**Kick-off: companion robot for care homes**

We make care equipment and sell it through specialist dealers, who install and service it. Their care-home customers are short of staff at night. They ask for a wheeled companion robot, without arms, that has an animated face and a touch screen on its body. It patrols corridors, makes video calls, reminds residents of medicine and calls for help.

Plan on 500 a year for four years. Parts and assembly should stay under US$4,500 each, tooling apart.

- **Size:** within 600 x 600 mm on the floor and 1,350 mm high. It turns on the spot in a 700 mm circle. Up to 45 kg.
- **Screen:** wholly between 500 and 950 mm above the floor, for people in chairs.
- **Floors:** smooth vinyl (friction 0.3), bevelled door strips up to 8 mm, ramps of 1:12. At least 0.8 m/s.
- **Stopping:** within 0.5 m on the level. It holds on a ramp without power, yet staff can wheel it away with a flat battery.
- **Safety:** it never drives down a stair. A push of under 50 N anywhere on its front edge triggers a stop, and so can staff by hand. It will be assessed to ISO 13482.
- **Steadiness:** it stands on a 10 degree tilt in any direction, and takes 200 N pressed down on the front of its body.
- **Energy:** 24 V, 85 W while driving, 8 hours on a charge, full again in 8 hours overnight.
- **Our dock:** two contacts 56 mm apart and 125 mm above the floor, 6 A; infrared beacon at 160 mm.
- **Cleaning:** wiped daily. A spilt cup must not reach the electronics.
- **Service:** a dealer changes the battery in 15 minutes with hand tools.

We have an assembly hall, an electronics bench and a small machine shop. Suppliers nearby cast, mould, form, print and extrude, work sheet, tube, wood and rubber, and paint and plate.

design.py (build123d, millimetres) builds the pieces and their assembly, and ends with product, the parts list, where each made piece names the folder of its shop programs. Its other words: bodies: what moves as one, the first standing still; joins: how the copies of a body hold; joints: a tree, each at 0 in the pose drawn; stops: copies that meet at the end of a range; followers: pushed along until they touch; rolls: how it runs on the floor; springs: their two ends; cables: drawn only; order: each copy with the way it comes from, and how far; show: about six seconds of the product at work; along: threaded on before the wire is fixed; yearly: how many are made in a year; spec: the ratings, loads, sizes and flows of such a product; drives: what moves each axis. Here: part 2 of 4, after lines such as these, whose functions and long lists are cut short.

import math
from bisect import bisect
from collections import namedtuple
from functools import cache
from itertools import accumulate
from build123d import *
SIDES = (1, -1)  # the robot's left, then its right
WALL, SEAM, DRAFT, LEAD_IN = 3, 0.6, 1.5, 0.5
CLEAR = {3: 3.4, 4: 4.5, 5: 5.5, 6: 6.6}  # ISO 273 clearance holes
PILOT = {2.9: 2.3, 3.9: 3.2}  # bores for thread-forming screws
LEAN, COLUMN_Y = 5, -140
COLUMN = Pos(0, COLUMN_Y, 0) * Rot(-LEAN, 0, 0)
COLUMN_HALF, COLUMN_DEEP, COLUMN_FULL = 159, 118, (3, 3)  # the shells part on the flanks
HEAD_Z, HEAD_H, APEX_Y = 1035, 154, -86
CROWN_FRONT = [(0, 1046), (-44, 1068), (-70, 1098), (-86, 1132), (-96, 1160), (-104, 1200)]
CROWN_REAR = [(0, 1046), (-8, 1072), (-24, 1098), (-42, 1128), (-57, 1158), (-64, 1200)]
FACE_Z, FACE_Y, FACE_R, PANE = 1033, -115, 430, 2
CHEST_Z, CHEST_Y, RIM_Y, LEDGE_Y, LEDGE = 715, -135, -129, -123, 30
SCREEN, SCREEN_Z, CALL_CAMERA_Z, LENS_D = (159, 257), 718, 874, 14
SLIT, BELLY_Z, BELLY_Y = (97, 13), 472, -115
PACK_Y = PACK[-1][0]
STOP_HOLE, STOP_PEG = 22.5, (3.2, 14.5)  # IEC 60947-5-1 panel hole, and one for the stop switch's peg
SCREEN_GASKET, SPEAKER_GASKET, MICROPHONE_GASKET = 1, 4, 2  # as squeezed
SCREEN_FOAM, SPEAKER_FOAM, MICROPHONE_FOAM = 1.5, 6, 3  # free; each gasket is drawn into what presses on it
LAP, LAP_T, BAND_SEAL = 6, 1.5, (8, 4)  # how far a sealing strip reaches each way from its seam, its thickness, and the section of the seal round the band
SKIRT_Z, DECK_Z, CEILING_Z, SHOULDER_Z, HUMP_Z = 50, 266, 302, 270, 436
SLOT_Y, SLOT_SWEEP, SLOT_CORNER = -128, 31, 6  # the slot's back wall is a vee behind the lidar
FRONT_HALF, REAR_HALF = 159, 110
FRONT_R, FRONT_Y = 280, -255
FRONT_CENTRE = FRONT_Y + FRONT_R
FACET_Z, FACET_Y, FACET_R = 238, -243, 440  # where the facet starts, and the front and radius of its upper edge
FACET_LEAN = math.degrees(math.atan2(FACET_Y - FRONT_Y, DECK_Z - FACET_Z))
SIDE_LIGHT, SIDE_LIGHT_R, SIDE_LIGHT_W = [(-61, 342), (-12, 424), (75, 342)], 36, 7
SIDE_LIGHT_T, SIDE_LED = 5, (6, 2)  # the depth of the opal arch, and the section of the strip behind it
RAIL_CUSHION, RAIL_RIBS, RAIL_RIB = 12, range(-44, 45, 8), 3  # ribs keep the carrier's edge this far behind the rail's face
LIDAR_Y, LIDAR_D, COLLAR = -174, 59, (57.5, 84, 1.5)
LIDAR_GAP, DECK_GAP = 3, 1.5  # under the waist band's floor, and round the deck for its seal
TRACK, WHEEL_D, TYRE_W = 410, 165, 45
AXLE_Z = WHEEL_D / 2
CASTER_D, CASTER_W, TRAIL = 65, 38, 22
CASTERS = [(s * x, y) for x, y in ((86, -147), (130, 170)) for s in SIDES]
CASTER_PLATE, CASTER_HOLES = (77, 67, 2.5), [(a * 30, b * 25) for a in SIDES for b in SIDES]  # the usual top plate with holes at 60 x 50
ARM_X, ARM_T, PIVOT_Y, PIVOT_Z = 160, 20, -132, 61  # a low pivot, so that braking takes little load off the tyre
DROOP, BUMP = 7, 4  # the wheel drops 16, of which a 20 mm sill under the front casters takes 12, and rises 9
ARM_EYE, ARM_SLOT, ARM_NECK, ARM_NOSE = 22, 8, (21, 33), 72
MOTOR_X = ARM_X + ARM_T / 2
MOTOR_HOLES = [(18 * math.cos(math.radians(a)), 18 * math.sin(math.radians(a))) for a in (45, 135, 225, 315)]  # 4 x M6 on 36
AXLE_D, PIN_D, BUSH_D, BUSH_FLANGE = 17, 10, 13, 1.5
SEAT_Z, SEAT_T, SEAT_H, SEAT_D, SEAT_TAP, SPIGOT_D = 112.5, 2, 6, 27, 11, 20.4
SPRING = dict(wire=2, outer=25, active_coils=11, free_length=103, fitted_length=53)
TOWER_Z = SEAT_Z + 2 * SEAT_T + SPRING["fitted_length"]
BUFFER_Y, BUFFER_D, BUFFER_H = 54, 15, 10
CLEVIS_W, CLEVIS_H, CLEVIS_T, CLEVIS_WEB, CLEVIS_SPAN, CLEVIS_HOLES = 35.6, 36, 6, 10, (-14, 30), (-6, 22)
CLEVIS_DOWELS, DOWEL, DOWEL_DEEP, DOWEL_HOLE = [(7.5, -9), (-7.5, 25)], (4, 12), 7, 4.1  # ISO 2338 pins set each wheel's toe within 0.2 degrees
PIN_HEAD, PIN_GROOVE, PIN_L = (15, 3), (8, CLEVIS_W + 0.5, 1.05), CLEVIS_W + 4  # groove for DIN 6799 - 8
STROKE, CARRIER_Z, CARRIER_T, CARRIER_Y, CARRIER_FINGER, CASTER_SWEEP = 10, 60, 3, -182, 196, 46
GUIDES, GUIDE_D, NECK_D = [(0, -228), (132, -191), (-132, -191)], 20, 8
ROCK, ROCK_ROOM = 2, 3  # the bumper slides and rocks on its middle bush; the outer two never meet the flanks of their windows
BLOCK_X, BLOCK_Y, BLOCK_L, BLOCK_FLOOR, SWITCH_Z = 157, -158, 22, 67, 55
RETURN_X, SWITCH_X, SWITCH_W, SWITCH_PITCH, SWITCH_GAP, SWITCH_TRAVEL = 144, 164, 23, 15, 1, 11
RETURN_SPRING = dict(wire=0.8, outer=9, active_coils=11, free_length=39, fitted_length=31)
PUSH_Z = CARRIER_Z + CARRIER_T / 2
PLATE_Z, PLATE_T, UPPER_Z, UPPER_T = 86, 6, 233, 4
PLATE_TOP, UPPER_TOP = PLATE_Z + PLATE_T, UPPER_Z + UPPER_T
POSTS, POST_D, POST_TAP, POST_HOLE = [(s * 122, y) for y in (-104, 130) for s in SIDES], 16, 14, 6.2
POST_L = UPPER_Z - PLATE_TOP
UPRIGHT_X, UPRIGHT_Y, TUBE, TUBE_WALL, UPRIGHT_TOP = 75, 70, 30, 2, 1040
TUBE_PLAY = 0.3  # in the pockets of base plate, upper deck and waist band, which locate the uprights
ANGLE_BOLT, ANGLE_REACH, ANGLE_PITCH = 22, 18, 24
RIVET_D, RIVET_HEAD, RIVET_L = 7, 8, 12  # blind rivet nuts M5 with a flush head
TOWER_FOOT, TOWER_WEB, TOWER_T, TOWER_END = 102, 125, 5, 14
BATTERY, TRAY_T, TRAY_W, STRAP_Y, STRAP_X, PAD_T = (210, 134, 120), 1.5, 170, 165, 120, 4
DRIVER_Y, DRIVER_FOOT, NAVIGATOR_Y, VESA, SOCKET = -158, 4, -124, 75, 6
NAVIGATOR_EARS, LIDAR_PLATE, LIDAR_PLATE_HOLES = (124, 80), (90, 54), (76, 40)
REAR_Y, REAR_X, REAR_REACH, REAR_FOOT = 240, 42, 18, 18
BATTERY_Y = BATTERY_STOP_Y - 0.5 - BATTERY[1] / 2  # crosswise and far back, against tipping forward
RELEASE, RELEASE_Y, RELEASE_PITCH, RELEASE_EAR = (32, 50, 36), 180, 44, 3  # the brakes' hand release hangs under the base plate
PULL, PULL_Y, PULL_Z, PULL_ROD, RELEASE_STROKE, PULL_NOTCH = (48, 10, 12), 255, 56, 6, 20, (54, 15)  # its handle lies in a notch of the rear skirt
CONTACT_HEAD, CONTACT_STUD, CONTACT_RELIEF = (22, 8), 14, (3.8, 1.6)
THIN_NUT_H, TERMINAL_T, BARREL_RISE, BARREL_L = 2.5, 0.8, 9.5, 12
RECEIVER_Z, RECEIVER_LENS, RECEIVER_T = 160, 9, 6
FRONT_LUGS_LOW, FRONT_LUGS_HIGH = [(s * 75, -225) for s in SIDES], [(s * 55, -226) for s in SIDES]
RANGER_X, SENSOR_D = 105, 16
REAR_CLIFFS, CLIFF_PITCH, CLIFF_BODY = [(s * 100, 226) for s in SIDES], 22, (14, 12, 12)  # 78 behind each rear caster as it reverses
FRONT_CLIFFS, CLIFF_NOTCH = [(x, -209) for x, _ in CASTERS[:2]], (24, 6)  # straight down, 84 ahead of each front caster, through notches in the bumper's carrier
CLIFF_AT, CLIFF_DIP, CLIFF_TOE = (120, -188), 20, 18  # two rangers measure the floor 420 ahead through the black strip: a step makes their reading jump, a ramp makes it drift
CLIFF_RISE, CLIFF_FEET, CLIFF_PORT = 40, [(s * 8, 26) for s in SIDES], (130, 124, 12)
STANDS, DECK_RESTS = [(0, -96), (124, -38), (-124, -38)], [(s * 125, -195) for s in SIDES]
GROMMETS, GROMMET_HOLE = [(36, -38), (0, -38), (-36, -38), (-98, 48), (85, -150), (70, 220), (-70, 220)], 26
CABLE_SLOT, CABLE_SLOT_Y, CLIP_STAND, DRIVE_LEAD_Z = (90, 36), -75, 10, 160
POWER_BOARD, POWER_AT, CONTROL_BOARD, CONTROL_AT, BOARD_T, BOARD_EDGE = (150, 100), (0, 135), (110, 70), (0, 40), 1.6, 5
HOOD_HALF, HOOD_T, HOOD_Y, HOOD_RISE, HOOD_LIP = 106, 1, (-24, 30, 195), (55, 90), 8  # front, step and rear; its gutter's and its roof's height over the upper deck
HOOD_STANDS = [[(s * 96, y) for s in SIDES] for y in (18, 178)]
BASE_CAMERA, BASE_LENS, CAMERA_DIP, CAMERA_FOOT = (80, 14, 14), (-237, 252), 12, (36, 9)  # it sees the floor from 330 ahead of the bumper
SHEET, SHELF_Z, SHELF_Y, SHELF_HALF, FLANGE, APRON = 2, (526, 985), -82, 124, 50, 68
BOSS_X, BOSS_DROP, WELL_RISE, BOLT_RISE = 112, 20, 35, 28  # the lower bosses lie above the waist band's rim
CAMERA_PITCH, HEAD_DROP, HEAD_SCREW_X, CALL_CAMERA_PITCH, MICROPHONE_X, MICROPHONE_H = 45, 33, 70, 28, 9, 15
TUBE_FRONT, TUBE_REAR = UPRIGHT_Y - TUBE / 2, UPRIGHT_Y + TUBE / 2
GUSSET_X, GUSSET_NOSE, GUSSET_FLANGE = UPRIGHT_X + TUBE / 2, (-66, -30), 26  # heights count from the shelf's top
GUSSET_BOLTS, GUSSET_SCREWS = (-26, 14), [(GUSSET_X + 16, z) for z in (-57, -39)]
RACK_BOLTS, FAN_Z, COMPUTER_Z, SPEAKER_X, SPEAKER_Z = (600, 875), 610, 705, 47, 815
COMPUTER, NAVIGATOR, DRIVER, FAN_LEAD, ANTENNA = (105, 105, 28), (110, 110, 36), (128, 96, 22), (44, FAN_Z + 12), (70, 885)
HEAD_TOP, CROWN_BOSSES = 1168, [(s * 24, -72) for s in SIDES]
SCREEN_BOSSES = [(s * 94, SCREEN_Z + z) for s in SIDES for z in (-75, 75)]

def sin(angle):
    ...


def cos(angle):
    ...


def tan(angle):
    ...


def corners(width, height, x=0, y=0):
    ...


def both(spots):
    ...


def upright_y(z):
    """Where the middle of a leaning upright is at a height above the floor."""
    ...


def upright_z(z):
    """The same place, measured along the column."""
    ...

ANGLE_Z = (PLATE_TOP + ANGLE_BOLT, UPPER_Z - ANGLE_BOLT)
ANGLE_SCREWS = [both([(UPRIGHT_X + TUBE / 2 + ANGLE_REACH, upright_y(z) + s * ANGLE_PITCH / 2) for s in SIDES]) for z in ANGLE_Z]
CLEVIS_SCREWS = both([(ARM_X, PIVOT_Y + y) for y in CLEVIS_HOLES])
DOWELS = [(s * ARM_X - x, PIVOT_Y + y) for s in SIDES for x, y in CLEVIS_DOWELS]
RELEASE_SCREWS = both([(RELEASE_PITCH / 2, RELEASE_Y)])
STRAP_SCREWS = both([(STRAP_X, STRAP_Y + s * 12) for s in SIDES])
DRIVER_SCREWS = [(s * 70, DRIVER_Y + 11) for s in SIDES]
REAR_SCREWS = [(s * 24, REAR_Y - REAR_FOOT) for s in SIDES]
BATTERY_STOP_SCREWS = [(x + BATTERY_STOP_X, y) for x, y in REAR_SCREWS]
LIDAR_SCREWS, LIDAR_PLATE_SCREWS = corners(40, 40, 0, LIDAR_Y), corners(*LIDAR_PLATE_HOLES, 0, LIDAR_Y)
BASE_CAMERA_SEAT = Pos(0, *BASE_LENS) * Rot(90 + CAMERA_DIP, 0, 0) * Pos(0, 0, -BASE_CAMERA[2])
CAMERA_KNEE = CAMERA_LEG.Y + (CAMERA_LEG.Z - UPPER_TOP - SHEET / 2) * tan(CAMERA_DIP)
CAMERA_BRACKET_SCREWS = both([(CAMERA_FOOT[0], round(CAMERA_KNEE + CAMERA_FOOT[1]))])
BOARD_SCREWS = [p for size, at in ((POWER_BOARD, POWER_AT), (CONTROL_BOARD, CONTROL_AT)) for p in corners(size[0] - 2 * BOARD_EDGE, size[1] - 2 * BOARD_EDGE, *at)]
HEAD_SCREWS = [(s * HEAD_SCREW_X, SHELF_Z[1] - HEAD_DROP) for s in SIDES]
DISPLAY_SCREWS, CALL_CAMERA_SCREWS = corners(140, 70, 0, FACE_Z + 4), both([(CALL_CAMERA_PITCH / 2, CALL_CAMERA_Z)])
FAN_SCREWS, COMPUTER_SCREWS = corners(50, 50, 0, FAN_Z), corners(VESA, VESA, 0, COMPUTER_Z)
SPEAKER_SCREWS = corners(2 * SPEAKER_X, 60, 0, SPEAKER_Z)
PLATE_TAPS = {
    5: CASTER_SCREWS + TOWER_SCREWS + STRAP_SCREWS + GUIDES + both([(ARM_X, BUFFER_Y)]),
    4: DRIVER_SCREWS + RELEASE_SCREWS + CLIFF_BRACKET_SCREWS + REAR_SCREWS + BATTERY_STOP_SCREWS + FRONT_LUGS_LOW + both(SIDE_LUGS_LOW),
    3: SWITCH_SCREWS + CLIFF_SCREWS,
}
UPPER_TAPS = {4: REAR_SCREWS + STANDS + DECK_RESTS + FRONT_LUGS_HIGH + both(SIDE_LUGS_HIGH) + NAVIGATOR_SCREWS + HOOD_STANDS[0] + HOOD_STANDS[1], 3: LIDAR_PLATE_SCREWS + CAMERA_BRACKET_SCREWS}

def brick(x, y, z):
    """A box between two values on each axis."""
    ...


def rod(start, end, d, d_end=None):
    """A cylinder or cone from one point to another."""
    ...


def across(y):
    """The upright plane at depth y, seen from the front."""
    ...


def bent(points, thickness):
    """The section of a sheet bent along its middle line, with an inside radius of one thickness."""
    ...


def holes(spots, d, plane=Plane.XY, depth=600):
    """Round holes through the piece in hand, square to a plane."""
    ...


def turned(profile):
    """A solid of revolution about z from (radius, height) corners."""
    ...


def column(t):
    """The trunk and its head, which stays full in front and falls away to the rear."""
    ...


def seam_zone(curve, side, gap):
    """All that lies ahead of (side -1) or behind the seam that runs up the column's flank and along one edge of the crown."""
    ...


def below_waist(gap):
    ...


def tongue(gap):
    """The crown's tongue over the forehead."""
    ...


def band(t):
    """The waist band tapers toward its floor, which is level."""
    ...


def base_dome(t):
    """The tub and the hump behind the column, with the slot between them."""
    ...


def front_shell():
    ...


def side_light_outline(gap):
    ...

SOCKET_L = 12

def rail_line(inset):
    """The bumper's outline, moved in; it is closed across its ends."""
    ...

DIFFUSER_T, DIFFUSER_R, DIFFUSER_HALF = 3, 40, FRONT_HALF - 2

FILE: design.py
def make_slot_light():
    """An opal vee that closes the slot behind the lidar."""
    with BuildPart() as part:
        with BuildSketch():
            for t, mode in ((0, Mode.ADD), (DIFFUSER_T, Mode.SUBTRACT)):
                tip = SLOT_Y + t / cos(SLOT_SWEEP)
                with BuildSketch(mode=mode):
                    Polygon((0, tip), (300, tip + 300 * tan(SLOT_SWEEP)), (-300, tip + 300 * tan(SLOT_SWEEP)), align=None)
                    fillet(vertices().sort_by(Axis.Y)[0], DIFFUSER_R - t)
            for s in SIDES:
                with Locations((s * DIFFUSER_HALF, SLOT_Y + DIFFUSER_HALF * tan(SLOT_SWEEP))):
                    with Locations(Rot(0, 0, s * SLOT_SWEEP) * Pos(s * 150, 0)):
                        Rectangle(300, 40, mode=Mode.SUBTRACT)
        extrude(amount=CEILING_Z - DECK_Z - 0.4)
    return part.part


DECK_REAR = -28


def deck_outline(gap):
    """The opening between the base front's top edge and the side covers, moved in."""
    with BuildSketch() as outline:
        with Locations((0, FRONT_CENTRE)):
            Circle(FRONT_R - WALL - gap)
        with Locations((0, FACET_Y + FACET_R)):
            Circle(FACET_R - WALL / cos(FACET_LEAN) - gap, mode=Mode.INTERSECT)
        with Locations((0, DECK_REAR)):
            Rectangle(2 * (FRONT_HALF - gap) + SEAM, FRONT_R, align=(Align.CENTER, Align.MAX), mode=Mode.INTERSECT)
    return outline.sketch


def make_deck():
    """The floor of the slot."""
    with BuildPart() as part:
        with BuildSketch():
            add(deck_outline(DECK_GAP))
            with Locations((0, DECK_REAR)):
                RectangleRounded(2 * UPRIGHT_X + TUBE + 6, 72, 3, mode=Mode.SUBTRACT)  # uprights and harness
        extrude(amount=WALL)
        holes([(0, LIDAR_Y)], LIDAR_D + 2)
        holes(STANDS, CLEAR[4])
    return part.part


# Bought: seals against spilt drinks and cleaning fluid, as fitted


def make_lidar_collar():
    """Stuck to the deck, and stretched round the lidar's foot."""
    return ring(*COLLAR)


def make_deck_seal():
    with BuildPart() as part:
        with BuildSketch():
            add(deck_outline(-0.4))  # drawn into the covers that squeeze it
            add(deck_outline(DECK_GAP), mode=Mode.SUBTRACT)
        extrude(amount=WALL)
    return part.part


def make_band_seal():
    """A ledge round the back of the waist band, on which the edges of all three covers lie"""
    with BuildPart() as part:
        add(COLUMN * (band(-BAND_SEAL[0]) - band(0)))
        add(brick((-300, 300), (-300, 300), (CEILING_Z + 2 * WALL + BAND_SEAL[1], HUMP_Z)), mode=Mode.INTERSECT)
        add(base_dome(WALL), mode=Mode.INTERSECT)
        add(base_dome(WALL + BAND_SEAL[1]), mode=Mode.SUBTRACT)
    return part.part


def make_waist_seal():
    """A lap inside the band's rim, which stands up behind both shells"""
    with BuildPart() as part:
        add(band(WALL) - band(WALL + LAP_T))
        add(below_waist(LAP) - below_waist(-LAP), mode=Mode.INTERSECT)
    return part.part


def crown_zone(gap):
    """All that the shells cover, and the crown grown by gap does not."""
    return [seam_zone(CROWN_FRONT, -1, gap) - tongue(gap), seam_zone(CROWN_REAR, 1, gap)]


def make_crown_seal():
    """A lap under the crown's edge, which reaches on under both shells"""
    with BuildPart() as middle:
        add(brick((-COLUMN_HALF, COLUMN_HALF), (-COLUMN_DEEP, 0), (CROWN_FRONT[2][1], HEAD_Z + HEAD_H)))
        add(crown_zone(-LAP / 2), mode=Mode.SUBTRACT)
    with BuildPart() as part:
        add(column(WALL))
        split(bisect_by=Plane.XY.offset(CROWN_FRONT[0][1] - LAP))
        for zone in (*crown_zone(LAP), middle.part, column(WALL + LAP_T), front_shell().fittings):
            add(zone, mode=Mode.SUBTRACT)
    return part.part


# Chassis


def upright_pockets(z, thickness):
    """The pockets for both leaning uprights, in a plate that lies at z."""
    with BuildSketch() as pockets:
        with Locations(*both([(UPRIGHT_X, upright_y(z + thickness / 2))])):
            RectangleRounded(TUBE + TUBE_PLAY, TUBE / cos(LEAN) + thickness * tan(LEAN) + TUBE_PLAY, 2)
    return pockets.sketch


def make_base_plate():
    hub = MOTOR_X + 4  # the edge beside the turning hub
    half = [(0, 30 - FRONT_R), (75, -236), (140, -206), (182, -180), (178, -128), (206, -122), (206, -102), (hub, -94), (hub, -78), (TOWER_WEB + 1, -78), (TOWER_WEB + 1, 43), (hub, 43), (hub, 94), (206, 102), (206, 122), (176, 130), (174, 203), (150, 228), (110, REAR_Y - 3)]
    with BuildPart() as part:
        with BuildSketch():
            Polygon(*half[1:], *[(-x, y) for x, y in half[:0:-1]], (-30, half[0][1] + 5), (30, half[0][1] + 5), align=None)
            fillet(vertices(), 6)
            add(upright_pockets(PLATE_Z, PLATE_T), mode=Mode.SUBTRACT)
            with Locations((0, CABLE_SLOT_Y)):
                SlotOverall(*CABLE_SLOT, mode=Mode.SUBTRACT)  # cable way to the underside
            with Locations((0, DRIVER_Y)):
                RectangleRounded(84, 76, 10, mode=Mode.SUBTRACT)  # lightens the nose; the motor driver covers it
        extrude(amount=PLATE_T)
        for d, spots in PLATE_TAPS.items():
            holes(spots, d)
        holes(POSTS, POST_HOLE)
        holes(ANGLE_SCREWS[0] + CLEVIS_SCREWS, CLEAR[5])
        holes(DOWELS, DOWEL_HOLE)
        holes(FRONT_LUGS_HIGH, 10)  # for the driver
    return part.part


def make_upper_deck():
    half = [(40, -243), (110, -223), (160, -192), (195, -152), (195, 158), (165, 205), (100, REAR_Y)]
    with BuildPart() as part:
        with BuildSketch():
            Polygon(*half, *[(-x, y) for x, y in half[::-1]], align=None)
            fillet(vertices(), 20)
            add(upright_pockets(UPPER_Z, UPPER_T), mode=Mode.SUBTRACT)
            with Locations((0, LIDAR_Y)):
                RectangleRounded(LIDAR_D + 2, LIDAR_D + 2, 12, mode=Mode.SUBTRACT)  # the lidar comes out downward
            with Locations(*both([(145, 55)])):
                RectangleRounded(56, 90, 12, mode=Mode.SUBTRACT)
            with Locations(*both([(160, -60)])):
                RectangleRounded(40, 100, 12, mode=Mode.SUBTRACT)
        extrude(amount=UPPER_T)
        for d, spots in UPPER_TAPS.items():
            holes(spots, d)
        holes(POSTS, POST_HOLE)
        holes(ANGLE_SCREWS[1], CLEAR[5])
        holes(BOARD_SCREWS, 4.2)  # self-clinching standoffs M3
        holes(GROMMETS, GROMMET_HOLE)
        holes(BATTERY_STOP_SCREWS, 10)  # for the driver
    return part.part


def make_lidar_plate():
    with BuildPart() as part:
        with BuildSketch():
            with Locations((0, LIDAR_Y)):
                RectangleRounded(*LIDAR_PLATE, 5)
        extrude(amount=SHEET)
        holes(LIDAR_SCREWS + LIDAR_PLATE_SCREWS, CLEAR[3])
    return part.part


def make_post():
    with BuildPart() as part:
        Cylinder(POST_D / 2, POST_L, align=(Align.CENTER, Align.CENTER, Align.MIN))
        chamfer(edges().filter_by(GeomType.CIRCLE), 0.5)
        for end, way in ((0, 1), (POST_L, -1)):  # M6 in both ends
            add([rod((0, 0, end), (0, 0, end + way * POST_TAP), 6), rod((0, 0, end), (0, 0, end + way * (POST_TAP + 4)), 5)], mode=Mode.SUBTRACT)
    return part.part


ARM_HUB = AXLE_Z - PIVOT_Z + ARM_EYE / 2


def nose_face(z, swing, *ys):
    """Points of the arm's outline on a face that lies level at z when the arm has swung so far."""
    return [(y, PIVOT_Z - AXLE_Z + (z - PIVOT_Z) / cos(swing) - (y - PIVOT_Y) * tan(swing)) for y in ys]


def arm_outline():
    """Lies flat: x runs rearward from the wheel's axle, y up."""
    pivot, seat = Vector(PIVOT_Y, PIVOT_Z - AXLE_Z), SEAT_Z - AXLE_Z
    nose = nose_face(TOWER_Z - BUFFER_H, BUMP, ARM_NECK[0] + 6, ARM_NOSE) + nose_face(PLATE_TOP + BUFFER_H, -DROOP, ARM_NOSE, ARM_NECK[1])
    with BuildSketch() as outline:
        with BuildLine():
            top, bottom = pivot + (0, ARM_EYE / 2), pivot - (0, ARM_EYE / 2)
            FilletPolyline(top, (-98, top.Y), (-68, -5), (-24, seat), (ARM_NECK[0], seat), *nose, (ARM_HUB * cos(15), -ARM_HUB * sin(15)), radius=7)
            RadiusArc((ARM_HUB * cos(15), -ARM_HUB * sin(15)), (0, -ARM_HUB), ARM_HUB)
            Line((0, -ARM_HUB), bottom)
            ThreePointArc(bottom, pivot - (ARM_EYE / 2, 0), top)
        make_face()
    return outline.sketch.face()


def make_swing_arm():
    """Each arm swings by itself under its own spring, so that both tyres follow an uneven floor."""
    pivot, seat = (PIVOT_Y, PIVOT_Z - AXLE_Z), SEAT_Z - AXLE_Z
    with BuildPart() as part:
        with BuildSketch():
            add(arm_outline())
        extrude(amount=ARM_T / 2, both=True)
        holes([(0, 0)], AXLE_D)
        holes([pivot], BUSH_D)
        holes(MOTOR_HOLES, CLEAR[6])
        chamfer([e for e in edges().filter_by(GeomType.CIRCLE) if e.is_closed and e.radius > BUSH_D / 2 - 0.1], LEAD_IN)
        add(brick((-ARM_SLOT / 2, ARM_SLOT / 2), (-2 * ARM_HUB, 0), (-ARM_T, ARM_T)), mode=Mode.SUBTRACT)  # the motor's leads are laid in with their plugs on
        add([rod((0, seat, 0), (0, seat - SEAT_TAP, 0), 5), rod((0, seat, 0), (0, seat - SEAT_TAP - 3, 0), 4.2)], mode=Mode.SUBTRACT)  # M5 for the spring seat
    return part.part


def make_pivot_clevis():
    """A length of channel that hangs under the base plate; drawn standing on its web."""
    with BuildPart() as part:
        with BuildSketch(across(CLEVIS_SPAN[1])):
            Rectangle(CLEVIS_W, CLEVIS_H, align=(Align.CENTER, Align.MIN))
            with Locations((0, CLEVIS_WEB)):
                Rectangle(CLEVIS_W - 2 * CLEVIS_T, CLEVIS_H, align=(Align.CENTER, Align.MIN), mode=Mode.SUBTRACT)
        extrude(amount=CLEVIS_SPAN[1] - CLEVIS_SPAN[0])
        holes([(0, PLATE_Z - PIVOT_Z)], PIN_D, Plane.YZ)
        holes([(0, y) for y in CLEVIS_HOLES], 5)  # M5
        holes(CLEVIS_DOWELS, DOWEL[0])  # H7
    return part.part


PIN_R = PIN_D / 2 - 0.02  # running fit in the bushes


def make_pivot_pin():
    (head, high), (groove, start, wide) = PIN_HEAD, PIN_GROOVE
    return turned([(0, -high), (head / 2, -high), (head / 2, 0), (PIN_R, 0), (PIN_R, start), (groove / 2, start), (groove / 2, start + wide), (PIN_R, start + wide), (PIN_R, PIN_L - 0.8), (PIN_R - 0.8, PIN_L), (0, PIN_L)])


def make_spring_seat():
    bore = CLEAR[5] / 2
    return turned([(bore, 0), (SEAT_D / 2, 0), (SEAT_D / 2, SEAT_T), (SPIGOT_D / 2, SEAT_T), (SPIGOT_D / 2, SEAT_H - 1), (SPIGOT_D / 2 - 1, SEAT_H), (bore, SEAT_H)])


def coil(spring):
    """The room that a coil spring takes as fitted."""
    with BuildPart() as part:
        with BuildSketch():
            Circle(spring["outer"] / 2)
            Circle(spring["outer"] / 2 - spring["wire"], mode=Mode.SUBTRACT)
        extrude(amount=spring["fitted_length"])
    return part.part


def make_wheel_spring():
    return coil(SPRING)


def make_bumper_spring():
    return coil(RETURN_SPRING)


BRACKET_T = 3
TOWER_TAPS = [(ARM_X - TOWER_FOOT, s * BUFFER_Y / 2) for s in SIDES]


def make_spring_tower():
    """A zed that stands on the base plate and reaches out over the swing arm; about the middle of its foot screws."""
    web, top = TOWER_WEB - TOWER_FOOT - TOWER_T / 2, TOWER_Z - PLATE_TOP + TOWER_T / 2
    with BuildPart() as part:
        with BuildSketch(Plane.XZ):
            add(bent([(-11, TOWER_T / 2), (web, TOWER_T / 2), (web, top), (ARM_X - TOWER_FOOT + 15, top)], TOWER_T))
        extrude(amount=BUFFER_Y / 2 + TOWER_END, both=True)
        holes([(0, s * BUFFER_Y / 2) for s in SIDES], CLEAR[5])
        holes(TOWER_TAPS, 5)
    return part.part


def make_frame_angle():
    with BuildPart() as part:
        with BuildSketch(Plane.XZ):
            add(bent([(BRACKET_T / 2, ANGLE_BOLT + 12), (BRACKET_T / 2, BRACKET_T / 2), (ANGLE_REACH + 10, BRACKET_T / 2)], BRACKET_T))
        extrude(amount=ANGLE_PITCH / 2 + 8, both=True)
        holes([(0, ANGLE_BOLT)], CLEAR[5], Plane.YZ)
        holes([(ANGLE_REACH, s * ANGLE_PITCH / 2) for s in SIDES], CLEAR[5])
    return part.part


CLIFF_SEAT = Pos(0, 0, BRACKET_T / 2) * Rot(90 + CLIFF_DIP, 0, 0) * Pos(0, CLIFF_RISE, BRACKET_T / 2)


def make_cliff_bracket():
    """Its leg leans forward, and aims a ranger at the floor ahead."""
    leg = CLIFF_RISE + 8
    with BuildPart() as part:
        with BuildSketch(Plane.YZ):
            add(bent([(CLIFF_FEET[0][1] + 8, BRACKET_T / 2), (0, BRACKET_T / 2), (-leg * sin(CLIFF_DIP), BRACKET_T / 2 + leg * cos(CLIFF_DIP))], BRACKET_T))
        extrude(amount=CLIFF_PITCH / 2 + 5, both=True)
        holes(CLIFF_FEET, CLEAR[4])
        holes(both([(CLIFF_PITCH / 2, 0)]), 3, Plane(CLIFF_SEAT), 10)  # M3
        holes([(0, 0)], 8, Plane(CLIFF_SEAT), 10)  # the sensor's plug
    return part.part

def make_camera_bracket():
    """Its leg leans forward, and aims the base depth camera at the near floor."""
    top, foot = (BASE_CAMERA_SEAT * Pos(0, BASE_CAMERA[1] / 2 - 1, -SHEET / 2)).position, UPPER_TOP + SHEET / 2
    with BuildPart() as part:
        with BuildSketch(Plane.YZ):
            add(bent([(CAMERA_BRACKET_SCREWS[0][1] + 5, foot), (CAMERA_KNEE, foot), (top.Y, top.Z)], SHEET))
        extrude(amount=CAMERA_FOOT[0] + 6, both=True)
        holes(CAMERA_BRACKET_SCREWS, CLEAR[3])
        holes(both([(CAMERA_PITCH / 2, 0)]), CLEAR[3], Plane(BASE_CAMERA_SEAT), 10)
    return part.part


def make_drip_hood():
    """A roof over both boards, and a gutter under the waist band's back; both drain to the sides. z = 0 is the upper deck."""
    (front, riser, rear), (low, high) = HOOD_Y, (rise + HOOD_T / 2 for rise in HOOD_RISE)
    with BuildPart() as part:
        with BuildSketch(Plane.YZ):
            add(bent([(front, low + HOOD_LIP), (front, low), (riser, low), (riser, high), (rear, high), (rear, high + HOOD_LIP)], HOOD_T))
        extrude(amount=HOOD_HALF, both=True)
        holes(HOOD_STANDS[0] + HOOD_STANDS[1], CLEAR[4])
    return part.part


def make_rear_angle():
    """Two take the rear cover's screws, and a third stops the battery; about its outer corner."""
    with BuildPart() as part:
        with BuildSketch(Plane.YZ):
            add(bent([(-REAR_FOOT - 8, BRACKET_T / 2), (-BRACKET_T / 2, BRACKET_T / 2), (-BRACKET_T / 2, REAR_REACH + 8)], BRACKET_T))
        extrude(amount=REAR_X + 10, both=True)
        holes([(x, -REAR_FOOT) for x, _ in REAR_SCREWS], CLEAR[4])
        holes([(x, -REAR_FOOT) for x, _ in BATTERY_STOP_SCREWS], 8)  # for the driver
        holes(both([(REAR_X, REAR_REACH)]), 5.4, Plane.XZ)  # self-clinching nuts M4
    return part.part


def make_battery_tray():
    """The battery slides in from the rear, under its strap, up to the lip."""
    half, middle = BATTERY[1] / 2 + 0.5 + TRAY_T / 2, TRAY_T / 2
    with BuildPart() as part:
        with BuildSketch(Plane.YZ):
            add(bent([(-half, 25), (-half, middle), (BATTERY[1] / 2 - 2, middle)], TRAY_T))
        extrude(amount=STRAP_X + 20, both=True)
        with BuildSketch():
            Rectangle(TRAY_W, 2 * BATTERY[1])
            with Locations((0, STRAP_Y - BATTERY_Y)):
                RectangleRounded(2 * STRAP_X + 18, 44, 4)
        extrude(amount=30, both=True, mode=Mode.INTERSECT)
        holes([(x, y - BATTERY_Y) for x, y in STRAP_SCREWS], CLEAR[5])
    return part.part


def make_battery_strap():
    half, foot, top = BATTERY[0] / 2 + 0.5 + TRAY_T / 2, TRAY_T / 2, BATTERY[2] + PAD_T + TRAY_T / 2
    with BuildPart() as part:
        with BuildSketch(Plane.XZ):
            add(bent([(-STRAP_X - 9, foot), (-half, foot), (-half, top), (half, top), (half, foot), (STRAP_X + 9, foot)], TRAY_T))
        extrude(amount=22, both=True)
        holes([(x, y - STRAP_Y) for x, y in STRAP_SCREWS], CLEAR[5])
    return part.part


def make_bumper_carrier():
    """A crescent that clears the front casters; a tongue on each wing enters a spring."""
    with BuildPart() as part:
        with BuildSketch():
            add(rail_line(RAIL_CUSHION + 0.1))
            with Locations((0, CARRIER_Y)):
                RectangleRounded(2 * CARRIER_FINGER, 60, 8, align=(Align.CENTER, Align.MIN), mode=Mode.SUBTRACT)
                with Locations(*both([(RETURN_X, 0)])):
                    RectangleRounded(6, 12, 2)
            with Locations((0, CASTERS[0][1] - STROKE)):
                SlotCenterToCenter(2 * (CASTERS[0][0] + ROCK_ROOM), 2 * CASTER_SWEEP, mode=Mode.SUBTRACT)
            with Locations(*FRONT_CLIFFS):
                RectangleRounded(CLIFF_NOTCH[0], 2 * (STROKE + CLIFF_NOTCH[1]), 8, mode=Mode.SUBTRACT)
            with Locations((0, GUIDES[0][1] - STROKE / 2)):
                SlotOverall(NECK_D + STROKE, NECK_D + 0.3, rotation=90, mode=Mode.SUBTRACT)
            with Locations(*[(x, y - STROKE / 2) for x, y in GUIDES[1:]]):
                RectangleRounded(NECK_D + 2 * ROCK_ROOM, NECK_D + STROKE, NECK_D / 2, mode=Mode.SUBTRACT)
        extrude(amount=CARRIER_T)
    return part.part


NECK_L, GUIDE_L = CARRIER_T + 0.4, PLATE_Z - CARRIER_Z + 0.3


def make_guide_bush():
    bore = 5.3 / 2
    return turned([(bore, 0), (NECK_D / 2, 0), (NECK_D / 2, NECK_L), (GUIDE_D / 2, NECK_L), (GUIDE_D / 2, GUIDE_L), (bore, GUIDE_L)])


def switch_block(side):
    """Seats a bumper spring, and spaces the switch from the base plate."""
    socket, floor = (side * (RETURN_X - BLOCK_X), PUSH_Z - PLATE_Z), CARRIER_Y + RETURN_SPRING["fitted_length"] - BLOCK_Y
    with BuildPart() as part:
        with BuildSketch():
            RectangleRounded(2 * (BLOCK_X - RETURN_X) + 13, BLOCK_L, 2)
        extrude(amount=BLOCK_FLOOR - PLATE_Z)
        with BuildSketch(across(BLOCK_L / 2)):
            with Locations(socket):
                Circle(6.5)
                Rectangle(13, 10, align=(Align.CENTER, Align.MIN))
        extrude(amount=BLOCK_L / 2 - floor + 4)
        with BuildSketch(across(floor)):
            with Locations(socket):
                Circle(RETURN_SPRING["outer"] / 2 + 0.4)
        extrude(amount=20, mode=Mode.SUBTRACT)
        holes([(side * (SWITCH_X - BLOCK_X) + s * SWITCH_PITCH / 2, 0) for s in SIDES], CLEAR[3])
    return part.part


def make_left_switch_block():
    return switch_block(1)


def make_right_switch_block():
    return switch_block(-1)


def make_charging_contact():
    (d, high), (root, wide) = CONTACT_HEAD, CONTACT_RELIEF
    return turned([(0, -CONTACT_STUD), (2, -CONTACT_STUD), (2.5, 0.5 - CONTACT_STUD), (2.5, -wide), (root / 2, -wide), (root / 2, 0), (d / 2, 0), (d / 2, high - 1), (d / 2 - 1, high), (0, high)])  # M5 stud


# Column frame

UPRIGHT_FOOT = upright_z(PLATE_Z)
UPRIGHT_HOLES = [  # the way that a wall faces, and the height on it
    *[((s, 0, 0), upright_z(z)) for s in SIDES for z in ANGLE_Z],
    *[((s, 0, 0), z + rise) for s in SIDES for z in SHELF_Z for rise in GUSSET_BOLTS],
    *[((0, -1, 0), z + BOLT_RISE) for z in SHELF_Z],
    *[((0, 1, 0), z) for z in RACK_BOLTS],
]


def make_upright():
    with BuildPart() as part:
        with BuildSketch(Plane.XY.offset(UPRIGHT_FOOT - 10)):
            RectangleRounded(TUBE, TUBE, 2.5)
            RectangleRounded(TUBE - 2 * TUBE_WALL, TUBE - 2 * TUBE_WALL, 0.5, mode=Mode.SUBTRACT)
        extrude(amount=UPRIGHT_TOP - UPRIGHT_FOOT + 10)
        split(bisect_by=Plane((0, 0, UPRIGHT_FOOT), z_dir=(0, -sin(LEAN), cos(LEAN))))
        with Locations(*[Plane(Vector(way) * TUBE / 2 + (0, 0, z), z_dir=way) for way, z in UPRIGHT_HOLES]):
            CounterSinkHole(RIVET_D / 2, RIVET_HEAD / 2, 2 * TUBE_WALL, counter_sink_angle=90)
    return part.part


def make_shelf():
    """A zed from the uprights to the front shell; z = 0 is its top."""
    front, rear = SHELF_Y + SHEET / 2, TUBE_FRONT - SHEET / 2
    with BuildPart() as part:
        with BuildSketch(Plane.YZ):
            add(bent([(front, -APRON), (front, -SHEET / 2), (rear, -SHEET / 2), (rear, FLANGE)], SHEET))
        extrude(amount=SHELF_HALF, both=True)
        with BuildSketch():
            with Locations((0, -12)):
                RectangleRounded(130, 90, 15)  # harness
        extrude(amount=5, both=True, mode=Mode.SUBTRACT)
        holes(both([(BOSS_X, -BOSS_DROP), *GUSSET_SCREWS]), CLEAR[4], across(front), 10)
        holes(both([(CAMERA_PITCH / 2, BELLY_Z - SHELF_Z[0])]), CLEAR[3], across(front), 10)
        holes(both([(HEAD_SCREW_X, -HEAD_DROP)]), 5.4, across(front), 10)  # self-clinching nuts M4
        holes(both([(BOSS_X, WELL_RISE)]), 5.4, across(rear), 10)
        holes(both([(UPRIGHT_X, BOLT_RISE)]), CLEAR[5], across(rear), 10)
    return part.part


@cache
def make_left_gusset():
    """A web on edge from the upright's flank to the shelf's apron, which carries the column's front; z = 0 is the shelf's top."""
    (low, high), front, web = GUSSET_NOSE, SHELF_Y + 1.5 * SHEET, GUSSET_X + SHEET / 2
    neck, under, heel, top = TUBE_FRONT + SHEET, -2 * SHEET, GUSSET_BOLTS[0] - 12, GUSSET_BOLTS[1] + 12
    with BuildPart() as part:
        with BuildSketch():
            add(bent([(GUSSET_X + GUSSET_FLANGE, front), (web, front), (web, TUBE_REAR + 1)], SHEET))
        extrude(amount=APRON, both=True)
        with BuildSketch(Plane.YZ):
            Polygon((SHELF_Y, low), (0, low), (TUBE_REAR, heel), (TUBE_REAR, top), (neck, top), (neck, under), (SHELF_Y + 50, under), (SHELF_Y + 20, high), (SHELF_Y, high), align=None)
            fillet(vertices().filter_by_position(Axis.X, front, TUBE_REAR), 3)
        extrude(amount=SHELF_HALF, mode=Mode.INTERSECT)
        holes([(UPRIGHT_Y, z) for z in GUSSET_BOLTS], CLEAR[5], Plane.YZ)
        holes(GUSSET_SCREWS, 5.4, Plane.XZ)  # self-clinching nuts M4
    return part.part


def make_right_gusset():
    with BuildPart() as part:
        add(mirror(make_left_gusset(), Plane.YZ, mode=Mode.PRIVATE))
    return part.part


def make_head_bracket():
    """Carries the face display in front, and the microphones and the crown on top."""
    foot, web, top = SHELF_Z[1] - FLANGE + 4, SHELF_Y - SHEET / 2, HEAD_TOP - SHEET / 2
    with BuildPart() as part:
        with BuildSketch(Plane.YZ):
            add(bent([(web, foot), (web, top), (CROWN_BOSSES[0][1] + 9, top)], SHEET))
        extrude(amount=100, both=True)
        with BuildSketch(Plane.XZ):
            half = [(84, foot), (84, FACE_Z + 55), (34, HEAD_TOP - 30), (34, HEAD_TOP + 1)]
            Polygon(*half, *[(-x, z) for x, z in half[::-1]], align=None)
            fillet(vertices().filter_by_position(Axis.Y, 0, HEAD_TOP), 6)
            with Locations((0, FACE_Z + 4)):
                RectangleRounded(90, 56, 10, mode=Mode.SUBTRACT)
        extrude(amount=120, mode=Mode.INTERSECT)
        holes(HEAD_SCREWS, CLEAR[4], Plane.XZ)
        holes(DISPLAY_SCREWS, CLEAR[3], Plane.XZ)
        holes(CROWN_BOSSES, CLEAR[3], Plane.XY.offset(HEAD_TOP), 10)
    return part.part


LEAD_HOLE = 10


def make_rack_plate():
    """Carries the display computer, its fan and the speakers."""
    low, high = RACK_BOLTS[0] - 30, RACK_BOLTS[1] + 12
    with BuildPart() as part:
        with BuildSketch():
            with Locations((0, (low + high) / 2)):
                RectangleRounded(2 * UPRIGHT_X + TUBE, high - low, 6)
        extrude(amount=SHEET)
        holes(both([(UPRIGHT_X, z) for z in RACK_BOLTS]), CLEAR[5])
        holes(FAN_SCREWS + COMPUTER_SCREWS + SPEAKER_SCREWS, CLEAR[4])
        holes([(0, FAN_Z)], 56)
        holes([FAN_LEAD, *both([(SPEAKER_X, SPEAKER_Z)])], LEAD_HOLE)
    return part.part


def make_screen_plate():
    """Presses the chest screen on to its gasket, and carries the call camera."""
    with BuildPart() as part:
        with BuildSketch():
            with Locations((0, SCREEN_Z)):
                RectangleRounded(200, 170, 8)
                RectangleRounded(110, 110, 12, mode=Mode.SUBTRACT)
            with Locations((0, SCREEN_Z + 75)):
                RectangleRounded(CALL_CAMERA_PITCH + 12, CALL_CAMERA_Z - SCREEN_Z - 66, 4, align=(Align.CENTER, Align.MIN))
        extrude(amount=SHEET)
        holes(SCREEN_BOSSES + CALL_CAMERA_SCREWS, CLEAR[3])
        holes([(0, CALL_CAMERA_Z)], LEAD_HOLE)
    return part.part


def board(size):
    with BuildPart() as part:
        with BuildSketch():
            RectangleRounded(*size, 3)
        extrude(amount=BOARD_T)
        holes(corners(size[0] - 2 * BOARD_EDGE, size[1] - 2 * BOARD_EDGE), 3.2)
    return part.part


def make_power_board():
    return board(POWER_BOARD)


def make_control_board():
    return board(CONTROL_BOARD)


# Bought: hub motor

FLANGE_T, HUB, HUB_D, STATOR, STATOR_D, BEARING_Z, AXLE_BORE = 10, (11.5, 58.5), 132, (25, 45), 112, (11.5, 47), 31


def make_hub_motor_stator():
    """Hollow axle with flange, encoder board, and a stator of 27 wound teeth."""
    with BuildPart() as part:
        r, bore, (low, high) = AXLE_D / 2, 5.5, STATOR
        add(turned([(bore, -8), (r - 0.5, -8), (r - 0.02, -7.5), (r - 0.02, 0), (25, 0), (25, FLANGE_T), (10.5, FLANGE_T), (10.5, BEARING_Z[0]), (r, BEARING_Z[0]), (r, BEARING_Z[0] + 10), (10.5, BEARING_Z[0] + 10),
                    (10.5, low + 1), (30, low + 1), (30, low + 2.6), (14, low + 2.6), (14, 33), (36, 33), (36, low), (41, low), (41, high), (36, high), (36, 37), (10.5, 37), (10.5, BEARING_Z[1]), (r, BEARING_Z[1]), (r, BEARING_Z[1] + 10), (0, BEARING_Z[1] + 10), (0, AXLE_BORE), (bore, AXLE_BORE)]))
        with PolarLocations(0, 27):
            with Locations((47.5, 0, (low + high) / 2)):
                Box(12, 8, high - low + 6)
            with Locations((47, 0, (low + high) / 2)):
                Box(STATOR_D - 94, 4.5, high - low)
        holes(MOTOR_HOLES, 6, depth=2 * FLANGE_T)
    return part.part


def make_hub_motor_rotor():
    """Hub shell and cover, with 30 magnets in the rim."""
    low, high = HUB
    with BuildPart() as part:
        add(turned([(17.5, low), (HUB_D / 2, low), (HUB_D / 2, high), (22, high), (20, high + 2), (0, high + 2), (0, high), (17.5, high), (17.5, BEARING_Z[1]), (22, BEARING_Z[1]), (22, high - 3), (60, high - 3), (60, low + 3), (22, low + 3), (22, low + 10), (17.5, low + 10)]))
        with PolarLocations(58.7, 30):
            with Locations((0, 0, sum(STATOR) / 2)):
                Box(4, 10.5, STATOR[1] - STATOR[0])
    return part.part


LINING, LINING_T, BRAKE_GAP = (80, 104), 1.5, 0.2


def make_hub_brake_magnet():
    """Coil, springs, armature plate and the lever of its hand release, on the stator's web; drawn as one, and released"""
    face, rim = HUB[1] - 3 - LINING_T - BRAKE_GAP, LINING[1] / 2
    return turned([(23, 37), (35.5, 37), (35.5, face - 3), (rim, face - 3), (rim, face), (23, face)])


def make_hub_brake_lining():
    return ring(*LINING, LINING_T)


def make_tyre():
    with BuildPart() as part:
        with BuildSketch(Plane.XZ):
            with Locations((HUB_D / 2, TRACK / 2 - MOTOR_X)):
                Rectangle((WHEEL_D - HUB_D) / 2, TYRE_W, align=(Align.MIN, Align.CENTER))
                fillet(vertices().group_by(Axis.X)[-1], 8)
                with Locations(*[((WHEEL_D - HUB_D) / 2, s * 7) for s in SIDES]):
                    Rectangle(3, 2, mode=Mode.SUBTRACT)
        revolve(axis=Axis.Z)
    return part.part


def ring(bore, outside, width):
    return turned([(bore / 2, 0), (outside / 2, 0), (outside / 2, width), (bore / 2, width)])


def make_hub_bearing_inner_ring():
    return ring(AXLE_D, 22.8, 10)  # 6003, without its balls and seals


def make_hub_bearing_outer_ring():
    return ring(23, 35, 10)  # 6003, without its balls and seals


# Bought: caster, about the floor under its swivel


def make_caster_plate():
    with BuildPart() as part:
        with BuildSketch(Plane.XY.offset(PLATE_Z)):
            RectangleRounded(*CASTER_PLATE[:2], 7)
        extrude(amount=-CASTER_PLATE[2])
        add(turned([(0, 70), (8, 70), (8, 72.9), (5, 72.9), (5, 76.1), (21, 76.1), (21, PLATE_Z), (0, PLATE_Z)]))  # ball race and kingpin
        holes(CASTER_HOLES, 6.3)
    return part.part


def make_caster_fork():
    half = CASTER_W / 2 + 1.5
    with BuildPart() as part:
        with BuildSketch(Plane.YZ):
            Polygon((-22, 76), (-22, 68), (TRAIL - 9, CASTER_D / 2 - 7), (TRAIL + 8, CASTER_D / 2 - 7), (TRAIL + 10, CASTER_D / 2 + 6), (24, 76), align=None)
            fillet(vertices().group_by(Axis.Y)[0], 6)
        extrude(amount=half + 2.5, both=True)
        for z, wide, long in ((16, CASTER_W + 6, 22), (44, CASTER_W + 12, 60)):  # thread guards
            with BuildSketch(Plane.XY.offset(z)):
                with Locations((0, TRAIL)):
                    RectangleRounded(wide, long, 1)
        loft()
        add(brick((-half, half), (-40, 60), (0, 73)), mode=Mode.SUBTRACT)
        holes([(0, 0)], 10.1)
        add(rod((-half - 4, TRAIL, CASTER_D / 2), (half + 4, TRAIL, CASTER_D / 2), 8))
        for s in SIDES:
            add(rod((s * (CASTER_W / 2 + 0.1), TRAIL, CASTER_D / 2), (s * half, TRAIL, CASTER_D / 2), 12))
    return part.part


def make_caster_wheel():
    with BuildPart() as part:
        Cylinder(CASTER_D / 2, CASTER_W)
        fillet(edges().filter_by(GeomType.CIRCLE), 4)
        holes([(0, 0)], 8.1)
    return part.part


# Bought


def case(size, radius, taps=(), d=3, depth=6):
    """A unit's case, standing on z = 0, with tapped holes in that face."""
    with BuildPart() as part:
        with BuildSketch():
            RectangleRounded(size[0], size[1], radius)
        extrude(amount=size[2])
        if taps:
            holes(taps, d, depth=2 * depth)
    return part.part


def sockets(plane, *places):
    """Keyed sockets with their plugs in, on a face of the unit in hand. Each place is x, y, width and height on that face."""
    with BuildSketch(plane) as sketch:
        for x, y, width, height in places:
            with Locations((x, y)):
                RectangleRounded(width, height, 1)
                with Locations((0, height / 2)):
                    Rectangle(width / 3, 1.6)
    extrude(sketch.sketch, amount=SOCKET, dir=plane.z_dir)


def flank(x=0, y=0):
    """An upright face of a case, at x or at y. Its own y is the case's z."""
    return Plane((x, y, 0), x_dir=Vector(-y, x, 0), z_dir=Vector(x, y, 0))


BATTERY_PORT, BATTERY_LUG, BATTERY_HANDLE, HANDLE_Z = (90, 11, 52), 22, (90, 24, 20), 70  # a socket stands so far out, behind the case, and up


def make_battery():
    with BuildPart() as part:
        Box(*BATTERY, align=(Align.CENTER, Align.CENTER, Align.MIN))
        fillet(edges(), 4)
        x, y, z = BATTERY_PORT[0], BATTERY[1] / 2 + BATTERY_PORT[1], BATTERY_PORT[2]
        with Locations(*[(s * x, y - 1, z) for s in SIDES]):
            Box(BATTERY_LUG - 2, BATTERY_LUG, BATTERY_LUG, align=(Align.CENTER, Align.CENTER, Align.MAX))
        sockets(Plane.XY.offset(z), (x, y, 16, 9), (-x, y, 8, 6))  # power, CAN
        (span, reach, width), rear = BATTERY_HANDLE, BATTERY[1] / 2
        with BuildSketch(Plane.XY.offset(HANDLE_Z)):  # the webbing loop that draws it out
            add(bent([(-span / 2, rear - 1), (-span / 2, rear + reach), (span / 2, rear + reach), (span / 2, rear - 1)], 2))
        extrude(amount=width)
    return part.part


def make_motor_driver():
    with BuildPart() as part:
        add(case((150, DRIVER[1], DRIVER_FOOT), 3))
        add(case(DRIVER, 2))
        with Locations((0, 0, 26)):
            with GridLocations(10, 0, 13, 1):
                Box(2, 90, 8)
        holes([(x, y - DRIVER_Y) for x, y in DRIVER_SCREWS], CLEAR[4])
        sockets(flank(y=DRIVER[1] / 2), (26, 13, 18, 10), (-26, 13, 18, 10), (-41, 13, 8, 6))  # motors and CAN
        sockets(flank(x=-DRIVER[0] / 2), (17, 13, 16, 9))  # supply
    return part.part


def make_navigation_computer():
    with BuildPart() as part:
        add(Pos(0, 0, 4) * case(NAVIGATOR, 10))
        add([Pos(s * (NAVIGATOR_EARS[0] / 2 - 4), 0) * case((20, NAVIGATOR[1] - 10, 4), 3) for s in SIDES])  # mounting rails
        holes(corners(*NAVIGATOR_EARS), CLEAR[4])
        sockets(flank(y=-NAVIGATOR[1] / 2), (-31, 20, 9, 12), (-41, 15, 7, 6), (-41, 30, 7, 6), (-32, 33, 7, 7))  # Ethernet, USB, CAN, supply
        sockets(flank(x=NAVIGATOR[0] / 2), (29, 19, 14, 10), (23, 31, 12, 6))  # lidar, USB
    return part.part


def make_display_computer():
    with BuildPart() as part:
        add(case(COMPUTER, 3, corners(VESA, VESA), 4, 8))  # VESA 75
        sockets(flank(y=-COMPUTER[1] / 2), (-32, 17, 14, 12), (-17, 17, 9, 8), (44, 17, 6, 5))  # Ethernet, supply, fan
        sockets(flank(y=COMPUTER[1] / 2), *[(s * x, 17, w, 5) for s in SIDES for x, w in ((12, 14), (35, 5), (46, 6))])  # face, microphones, antennas, speakers
        sockets(Plane.XY.offset(COMPUTER[2]), (0, SCREEN_Z - COMPUTER_Z, 26, 8), (20, 40, 12, 6))  # chest screen, call camera
    return part.part


def make_lidar():
    foot, top = DECK_Z - WALL - UPPER_Z, CEILING_Z - UPPER_Z - LIDAR_GAP
    with BuildPart() as part:
        add(case((50, 50, foot), 4, corners(40, 40)))
        add(turned([(0, foot), (LIDAR_D / 2, foot), (LIDAR_D / 2, foot + 5), (LIDAR_D / 2 - 2, top - 1), (LIDAR_D / 2 - 3, top), (0, top)]))
    return part.part


def make_base_depth_camera():
    return case(BASE_CAMERA, 4, both([(CAMERA_PITCH / 2, 0)]))


def make_belly_depth_camera():
    return case((90, 24, 26), 11, both([(CAMERA_PITCH / 2, 0)]))


def make_range_sensor():
    return turned([(0, 0), (SENSOR_D / 2, 0), (SENSOR_D / 2, SOCKET_L), (SENSOR_D / 2 + 2, SOCKET_L), (SENSOR_D / 2 + 2, SOCKET_L + 6), (0, SOCKET_L + 6)])


def make_cliff_sensor():
    with BuildPart() as part:
        add(case((CLIFF_PITCH + 8, 12, 2), 3))
        add(case(CLIFF_BODY, 2))
        holes(both([(CLIFF_PITCH / 2, 0)]), CLEAR[3])
    return part.part


PLUNGER_D, PLUNGER_L = 4, BLOCK_Y + BLOCK_L / 2 - CARRIER_Y - SWITCH_GAP - SWITCH_TRAVEL - 1.5


def make_bumper_switch():
    with BuildPart() as part:
        add(case((SWITCH_W, BLOCK_L, BLOCK_FLOOR - SWITCH_Z), 1.5))
        holes(both([(SWITCH_PITCH / 2, 0)]), 3.2)
        add(rod((0, -BLOCK_L / 2, PUSH_Z - SWITCH_Z), (0, BLOCK_L / 2 - 1.5, PUSH_Z - SWITCH_Z), PLUNGER_D + 0.1), mode=Mode.SUBTRACT)
    return part.part


def make_bumper_switch_plunger():
    return turned([(0, 0), (PLUNGER_D / 2 - 0.5, 0), (PLUNGER_D / 2, 0.5), (PLUNGER_D / 2, PLUNGER_L), (0, PLUNGER_L)])


def make_chest_screen():
    with BuildPart() as part:
        add(case((SCREEN[0] + 15, SCREEN[1] + 17, LEDGE_Y - CHEST_Y - WALL - SCREEN_GASKET), 3))
        add(case((*SCREEN, LEDGE_Y - CHEST_Y), 1))
    return part.part


def gasket(outside, inside, thickness):
    with BuildPart() as part:
        with BuildSketch():
            RectangleRounded(*outside, 8)
            RectangleRounded(*inside, 2, mode=Mode.SUBTRACT)
        extrude(amount=thickness)
    return part.part


def make_screen_gasket():
    return gasket((SCREEN[0] + 15, SCREEN[1] + 17), (SCREEN[0] + 5, SCREEN[1] + 7), SCREEN_FOAM)


def make_speaker_gasket():
    return gasket((88, 88), (74, 74), SPEAKER_FOAM)


def make_microphone_gasket():
    return ring(3, 8, MICROPHONE_FOAM)


def make_call_camera():
    with BuildPart() as part:
        add(case((36, 22, 8), 2, both([(CALL_CAMERA_PITCH / 2, 0)])))
        add(rod((0, 0, 1), (0, 0, LEDGE_Y - CHEST_Y), LENS_D))
    return part.part


def make_face_display():
    return case((165, 100, 14), 2, corners(140, 70))


def make_microphone_array():
    with BuildPart() as part:
        add(case((32, 14, 3), 2))
        for s in SIDES:
            add(rod((s * MICROPHONE_X, 0, 1), (s * MICROPHONE_X, 0, MICROPHONE_H), 8))
        holes(both([(MICROPHONE_X, 0)]), 2.5, Plane.XY.offset(MICROPHONE_H), 6)
    return part.part


def make_speaker():
    with BuildPart() as part:
        deep = PACK_Y - WALL - TUBE_REAR - SHEET - SPEAKER_GASKET
        add(case((88, 88, deep), 8, [(0, s * 30) for s in SIDES], 4, 8))
        add(rod((0, 0, deep), (0, 0, deep - 14), 72, 24), mode=Mode.SUBTRACT)
    return part.part


def make_fan():
    with BuildPart() as part:
        add(case((60, 60, 15), 4, corners(50, 50), PILOT[3.9], 15))
        holes([(0, 0)], 57)
        add(rod((0, 0, 0), (0, 0, 14), 24))
        with PolarLocations(20, 7):
            with Locations(Pos(0, 0, 7.5) * Rot(45, 0, 0)):
                Box(18, 14, 1)
    return part.part


def make_led_strip():
    return case((140, 10, 2), 1)


@cache
def make_left_led_strip():
    """It follows the whole arch, and shines out through its depth."""
    with BuildPart() as part:
        add(side_light_outline((SIDE_LED[0] - SIDE_LIGHT_W) / 2) & base_dome(SIDE_LIGHT_T))
        add(base_dome(SIDE_LIGHT_T + SIDE_LED[1]), mode=Mode.SUBTRACT)
    return part.part


def make_right_led_strip():
    with BuildPart() as part:
        add(mirror(make_left_led_strip(), Plane.YZ, mode=Mode.PRIVATE))
    return part.part


def make_antenna():
    return case((60, 14, 0.8), 2)


STOP_STROKE = 4


def make_stop_switch():
    with BuildPart() as part:
        add(turned([(0, -42), (10.5, -42), (10.5, -14), (11, -14), (11, 0), (17, 0), (17, 8), (6.05, 8), (6.05, -8), (0, -8)]))
        add(rod((0, STOP_PEG[1], -2.5), (0, STOP_PEG[1], 1), STOP_PEG[0] - 0.3))  # peg against the twist that releases the button
    return part.part


def make_stop_button():
    return turned([(0, STOP_STROKE - 8), (6, STOP_STROKE - 8), (6, 8 + STOP_STROKE), (20, 8 + STOP_STROKE), (20, 19), (15, 23), (0, 25)])


def make_stop_switch_nut():
    return ring(22, 28, 6)


def make_release_housing():
    """Its latch, the cables' yoke and the break contact lie inside."""
    half, y = RELEASE[1] / 2, RELEASE_Y
    with BuildPart() as part:
        with Locations(Pos(0, y, PLATE_Z) * Rot(0, 180, 0)):
            add([case(RELEASE, 3), case((RELEASE_PITCH + 12, 16, RELEASE_EAR), 3)])
        holes(RELEASE_SCREWS, CLEAR[4])
        add([rod((0, y, PULL_Z), (0, y + half, PULL_Z), PULL_ROD + 0.2), rod((0, y - RELEASE_STROKE, PULL_Z), (0, y + 4, PULL_Z), PULL_ROD + 2.2)], mode=Mode.SUBTRACT)
    return part.part


def make_release_handle():
    start = RELEASE_Y - RELEASE_STROKE
    with BuildPart() as part:
        with Locations((0, PULL_Y, PULL_Z)):
            Box(*PULL)
        fillet(edges(), 3)
        add([rod((0, start, PULL_Z), (0, PULL_Y, PULL_Z), PULL_ROD), rod((0, start, PULL_Z), (0, start + 4, PULL_Z), PULL_ROD + 2)])
    return part.part


def make_main_switch():
    with BuildPart() as part:
        add([brick((-9.5, 9.5), (-6.35, 6.35), (-11, 0)), brick((-10.5, 10.5), (-7.5, 7.5), (0, 2)), brick((-3.9, 3.9), (-2.4, 2.4), (-17.1, -11))])
        with BuildSketch(Plane.XZ):
            Polygon((-8.3, 2), (8.3, 2), (8.3, 5), (-8.3, 3), align=None)
        extrude(amount=5, both=True)
    return part.part


def make_dock_receiver():
    with BuildPart() as part:
        add(case((24, 16, RECEIVER_T), 2))
        add(rod((0, 0, 0), (0, 0, -WALL), RECEIVER_LENS))
    return part.part


def make_ring_terminal():
    with BuildPart() as part:
        add([ring(5.3, 9.5, TERMINAL_T), brick((-1.5, 1.5), (4, BARREL_RISE), (0, TERMINAL_T)), rod((0, BARREL_RISE, 0), (0, BARREL_RISE, BARREL_L), 4)])
    return part.part


def cable_clip(d, stand):
    """Its cable runs along x, at stand above the seat."""
    with BuildPart() as part:
        add([case((16, 16, 1.5), 2), brick((-3, 3), (-1.2, 1.2), (1, stand)), rod((-3, 0, stand), (3, 0, stand), d + 3)])
        add([rod((-4, 0, stand), (4, 0, stand), d), brick((-4, 4), (-d / 4, d / 4), (stand, stand + d + 2))], mode=Mode.SUBTRACT)
    return part.part


def make_grommet():
    r = GROMMET_HOLE / 2
    return turned([(r - 3, -2), (r, -2), (r + 0.8, -0.6), (r + 0.8, 0), (r, 0), (r, UPPER_T), (r + 2, UPPER_T), (r + 2, UPPER_T + 2), (r - 3, UPPER_T + 2)])


def make_small_grommet():
    r = LEAD_HOLE / 2
    return turned([(r - 1.5, -1.5), (r, -1.5), (r + 0.6, -0.5), (r + 0.6, 0), (r, 0), (r, SHEET), (r + 1.5, SHEET), (r + 1.5, SHEET + 1.5), (r - 1.5, SHEET + 1.5)])


def make_battery_pad():
    return case((BATTERY[0] - 20, 40, PAD_T), 2)


def make_edge_grommet():
    with BuildPart() as part:
        for low, high, lip in ((-1.5, 0, 0.8), (0, PLATE_T, 0), (PLATE_T, PLATE_T + 1.5, 2)):
            with BuildSketch(Plane.XY.offset(low)):
                SlotOverall(CABLE_SLOT[0] + 2 * lip, CABLE_SLOT[1] + 2 * lip)
                SlotOverall(CABLE_SLOT[0] - 3, CABLE_SLOT[1] - 3, mode=Mode.SUBTRACT)
            extrude(amount=high - low)
    return part.part


# Bought: fasteners and small parts

STUD = 6

def make_buffer():
    return turned([(0, -STUD), (2.5, -STUD), (2.5, 0), (BUFFER_D / 2, 0), (BUFFER_D / 2, BUFFER_H), (0, BUFFER_H)])


def make_pivot_bush():
    return turned([(PIN_D / 2, 0), (8, 0), (8, BUSH_FLANGE), (BUSH_D / 2 + 0.02, BUSH_FLANGE), (BUSH_D / 2 + 0.02, 10), (PIN_D / 2, 10)])  # ISO 2795, r7 in an H7 bore


def make_dowel():
    r, length = DOWEL[0] / 2 + 0.005, DOWEL[1]  # m6
    return turned([(0, 0), (r - 0.4, 0), (r, 0.4), (r, length - 0.4), (r - 0.4, length), (0, length)])


def make_pin_clip():
    with BuildPart() as part:
        add(ring(8, 16, 1))
        with BuildSketch():
            Polygon((0, 0), (9, 7), (9, -7), align=None)
        extrude(amount=1, mode=Mode.SUBTRACT)
    return part.part


def hexagon(flats, height, bore, bore_depth=None):
    with BuildPart() as part:
        with BuildSketch():
            RegularPolygon(flats / 2, 6, major_radius=False)
        extrude(amount=height)
        add(rod((0, 0, height), (0, 0, height - (bore_depth or height)), bore), mode=Mode.SUBTRACT)
    return part.part


def spacer(length):
    """A male-female hexagon spacer M4."""
    with BuildPart() as part:
        add(hexagon(7, length, 4, 10))
        add(rod((0, 0, 0), (0, 0, -7), 4))
    return part.part


def make_lock_nut():
    with BuildPart() as part:
        add(hexagon(8, 4.7, 5))
        add(ring(5, 7.5, 6.2))
    return part.part


def make_rivet_nut():
    # without the bulge that setting raises behind the wall
    r, sink = RIVET_D / 2, (RIVET_HEAD - RIVET_D) / 2
    return turned([(2.5, 0), (RIVET_HEAD / 2, 0), (r, -sink), (r, -RIVET_L), (2.5, -RIVET_L)])


def make_clinch_nut():
    return turned([(2, -0.9), (2.7, -0.9), (2.7, 0), (3.95, 0), (3.95, 2), (2, 2)])
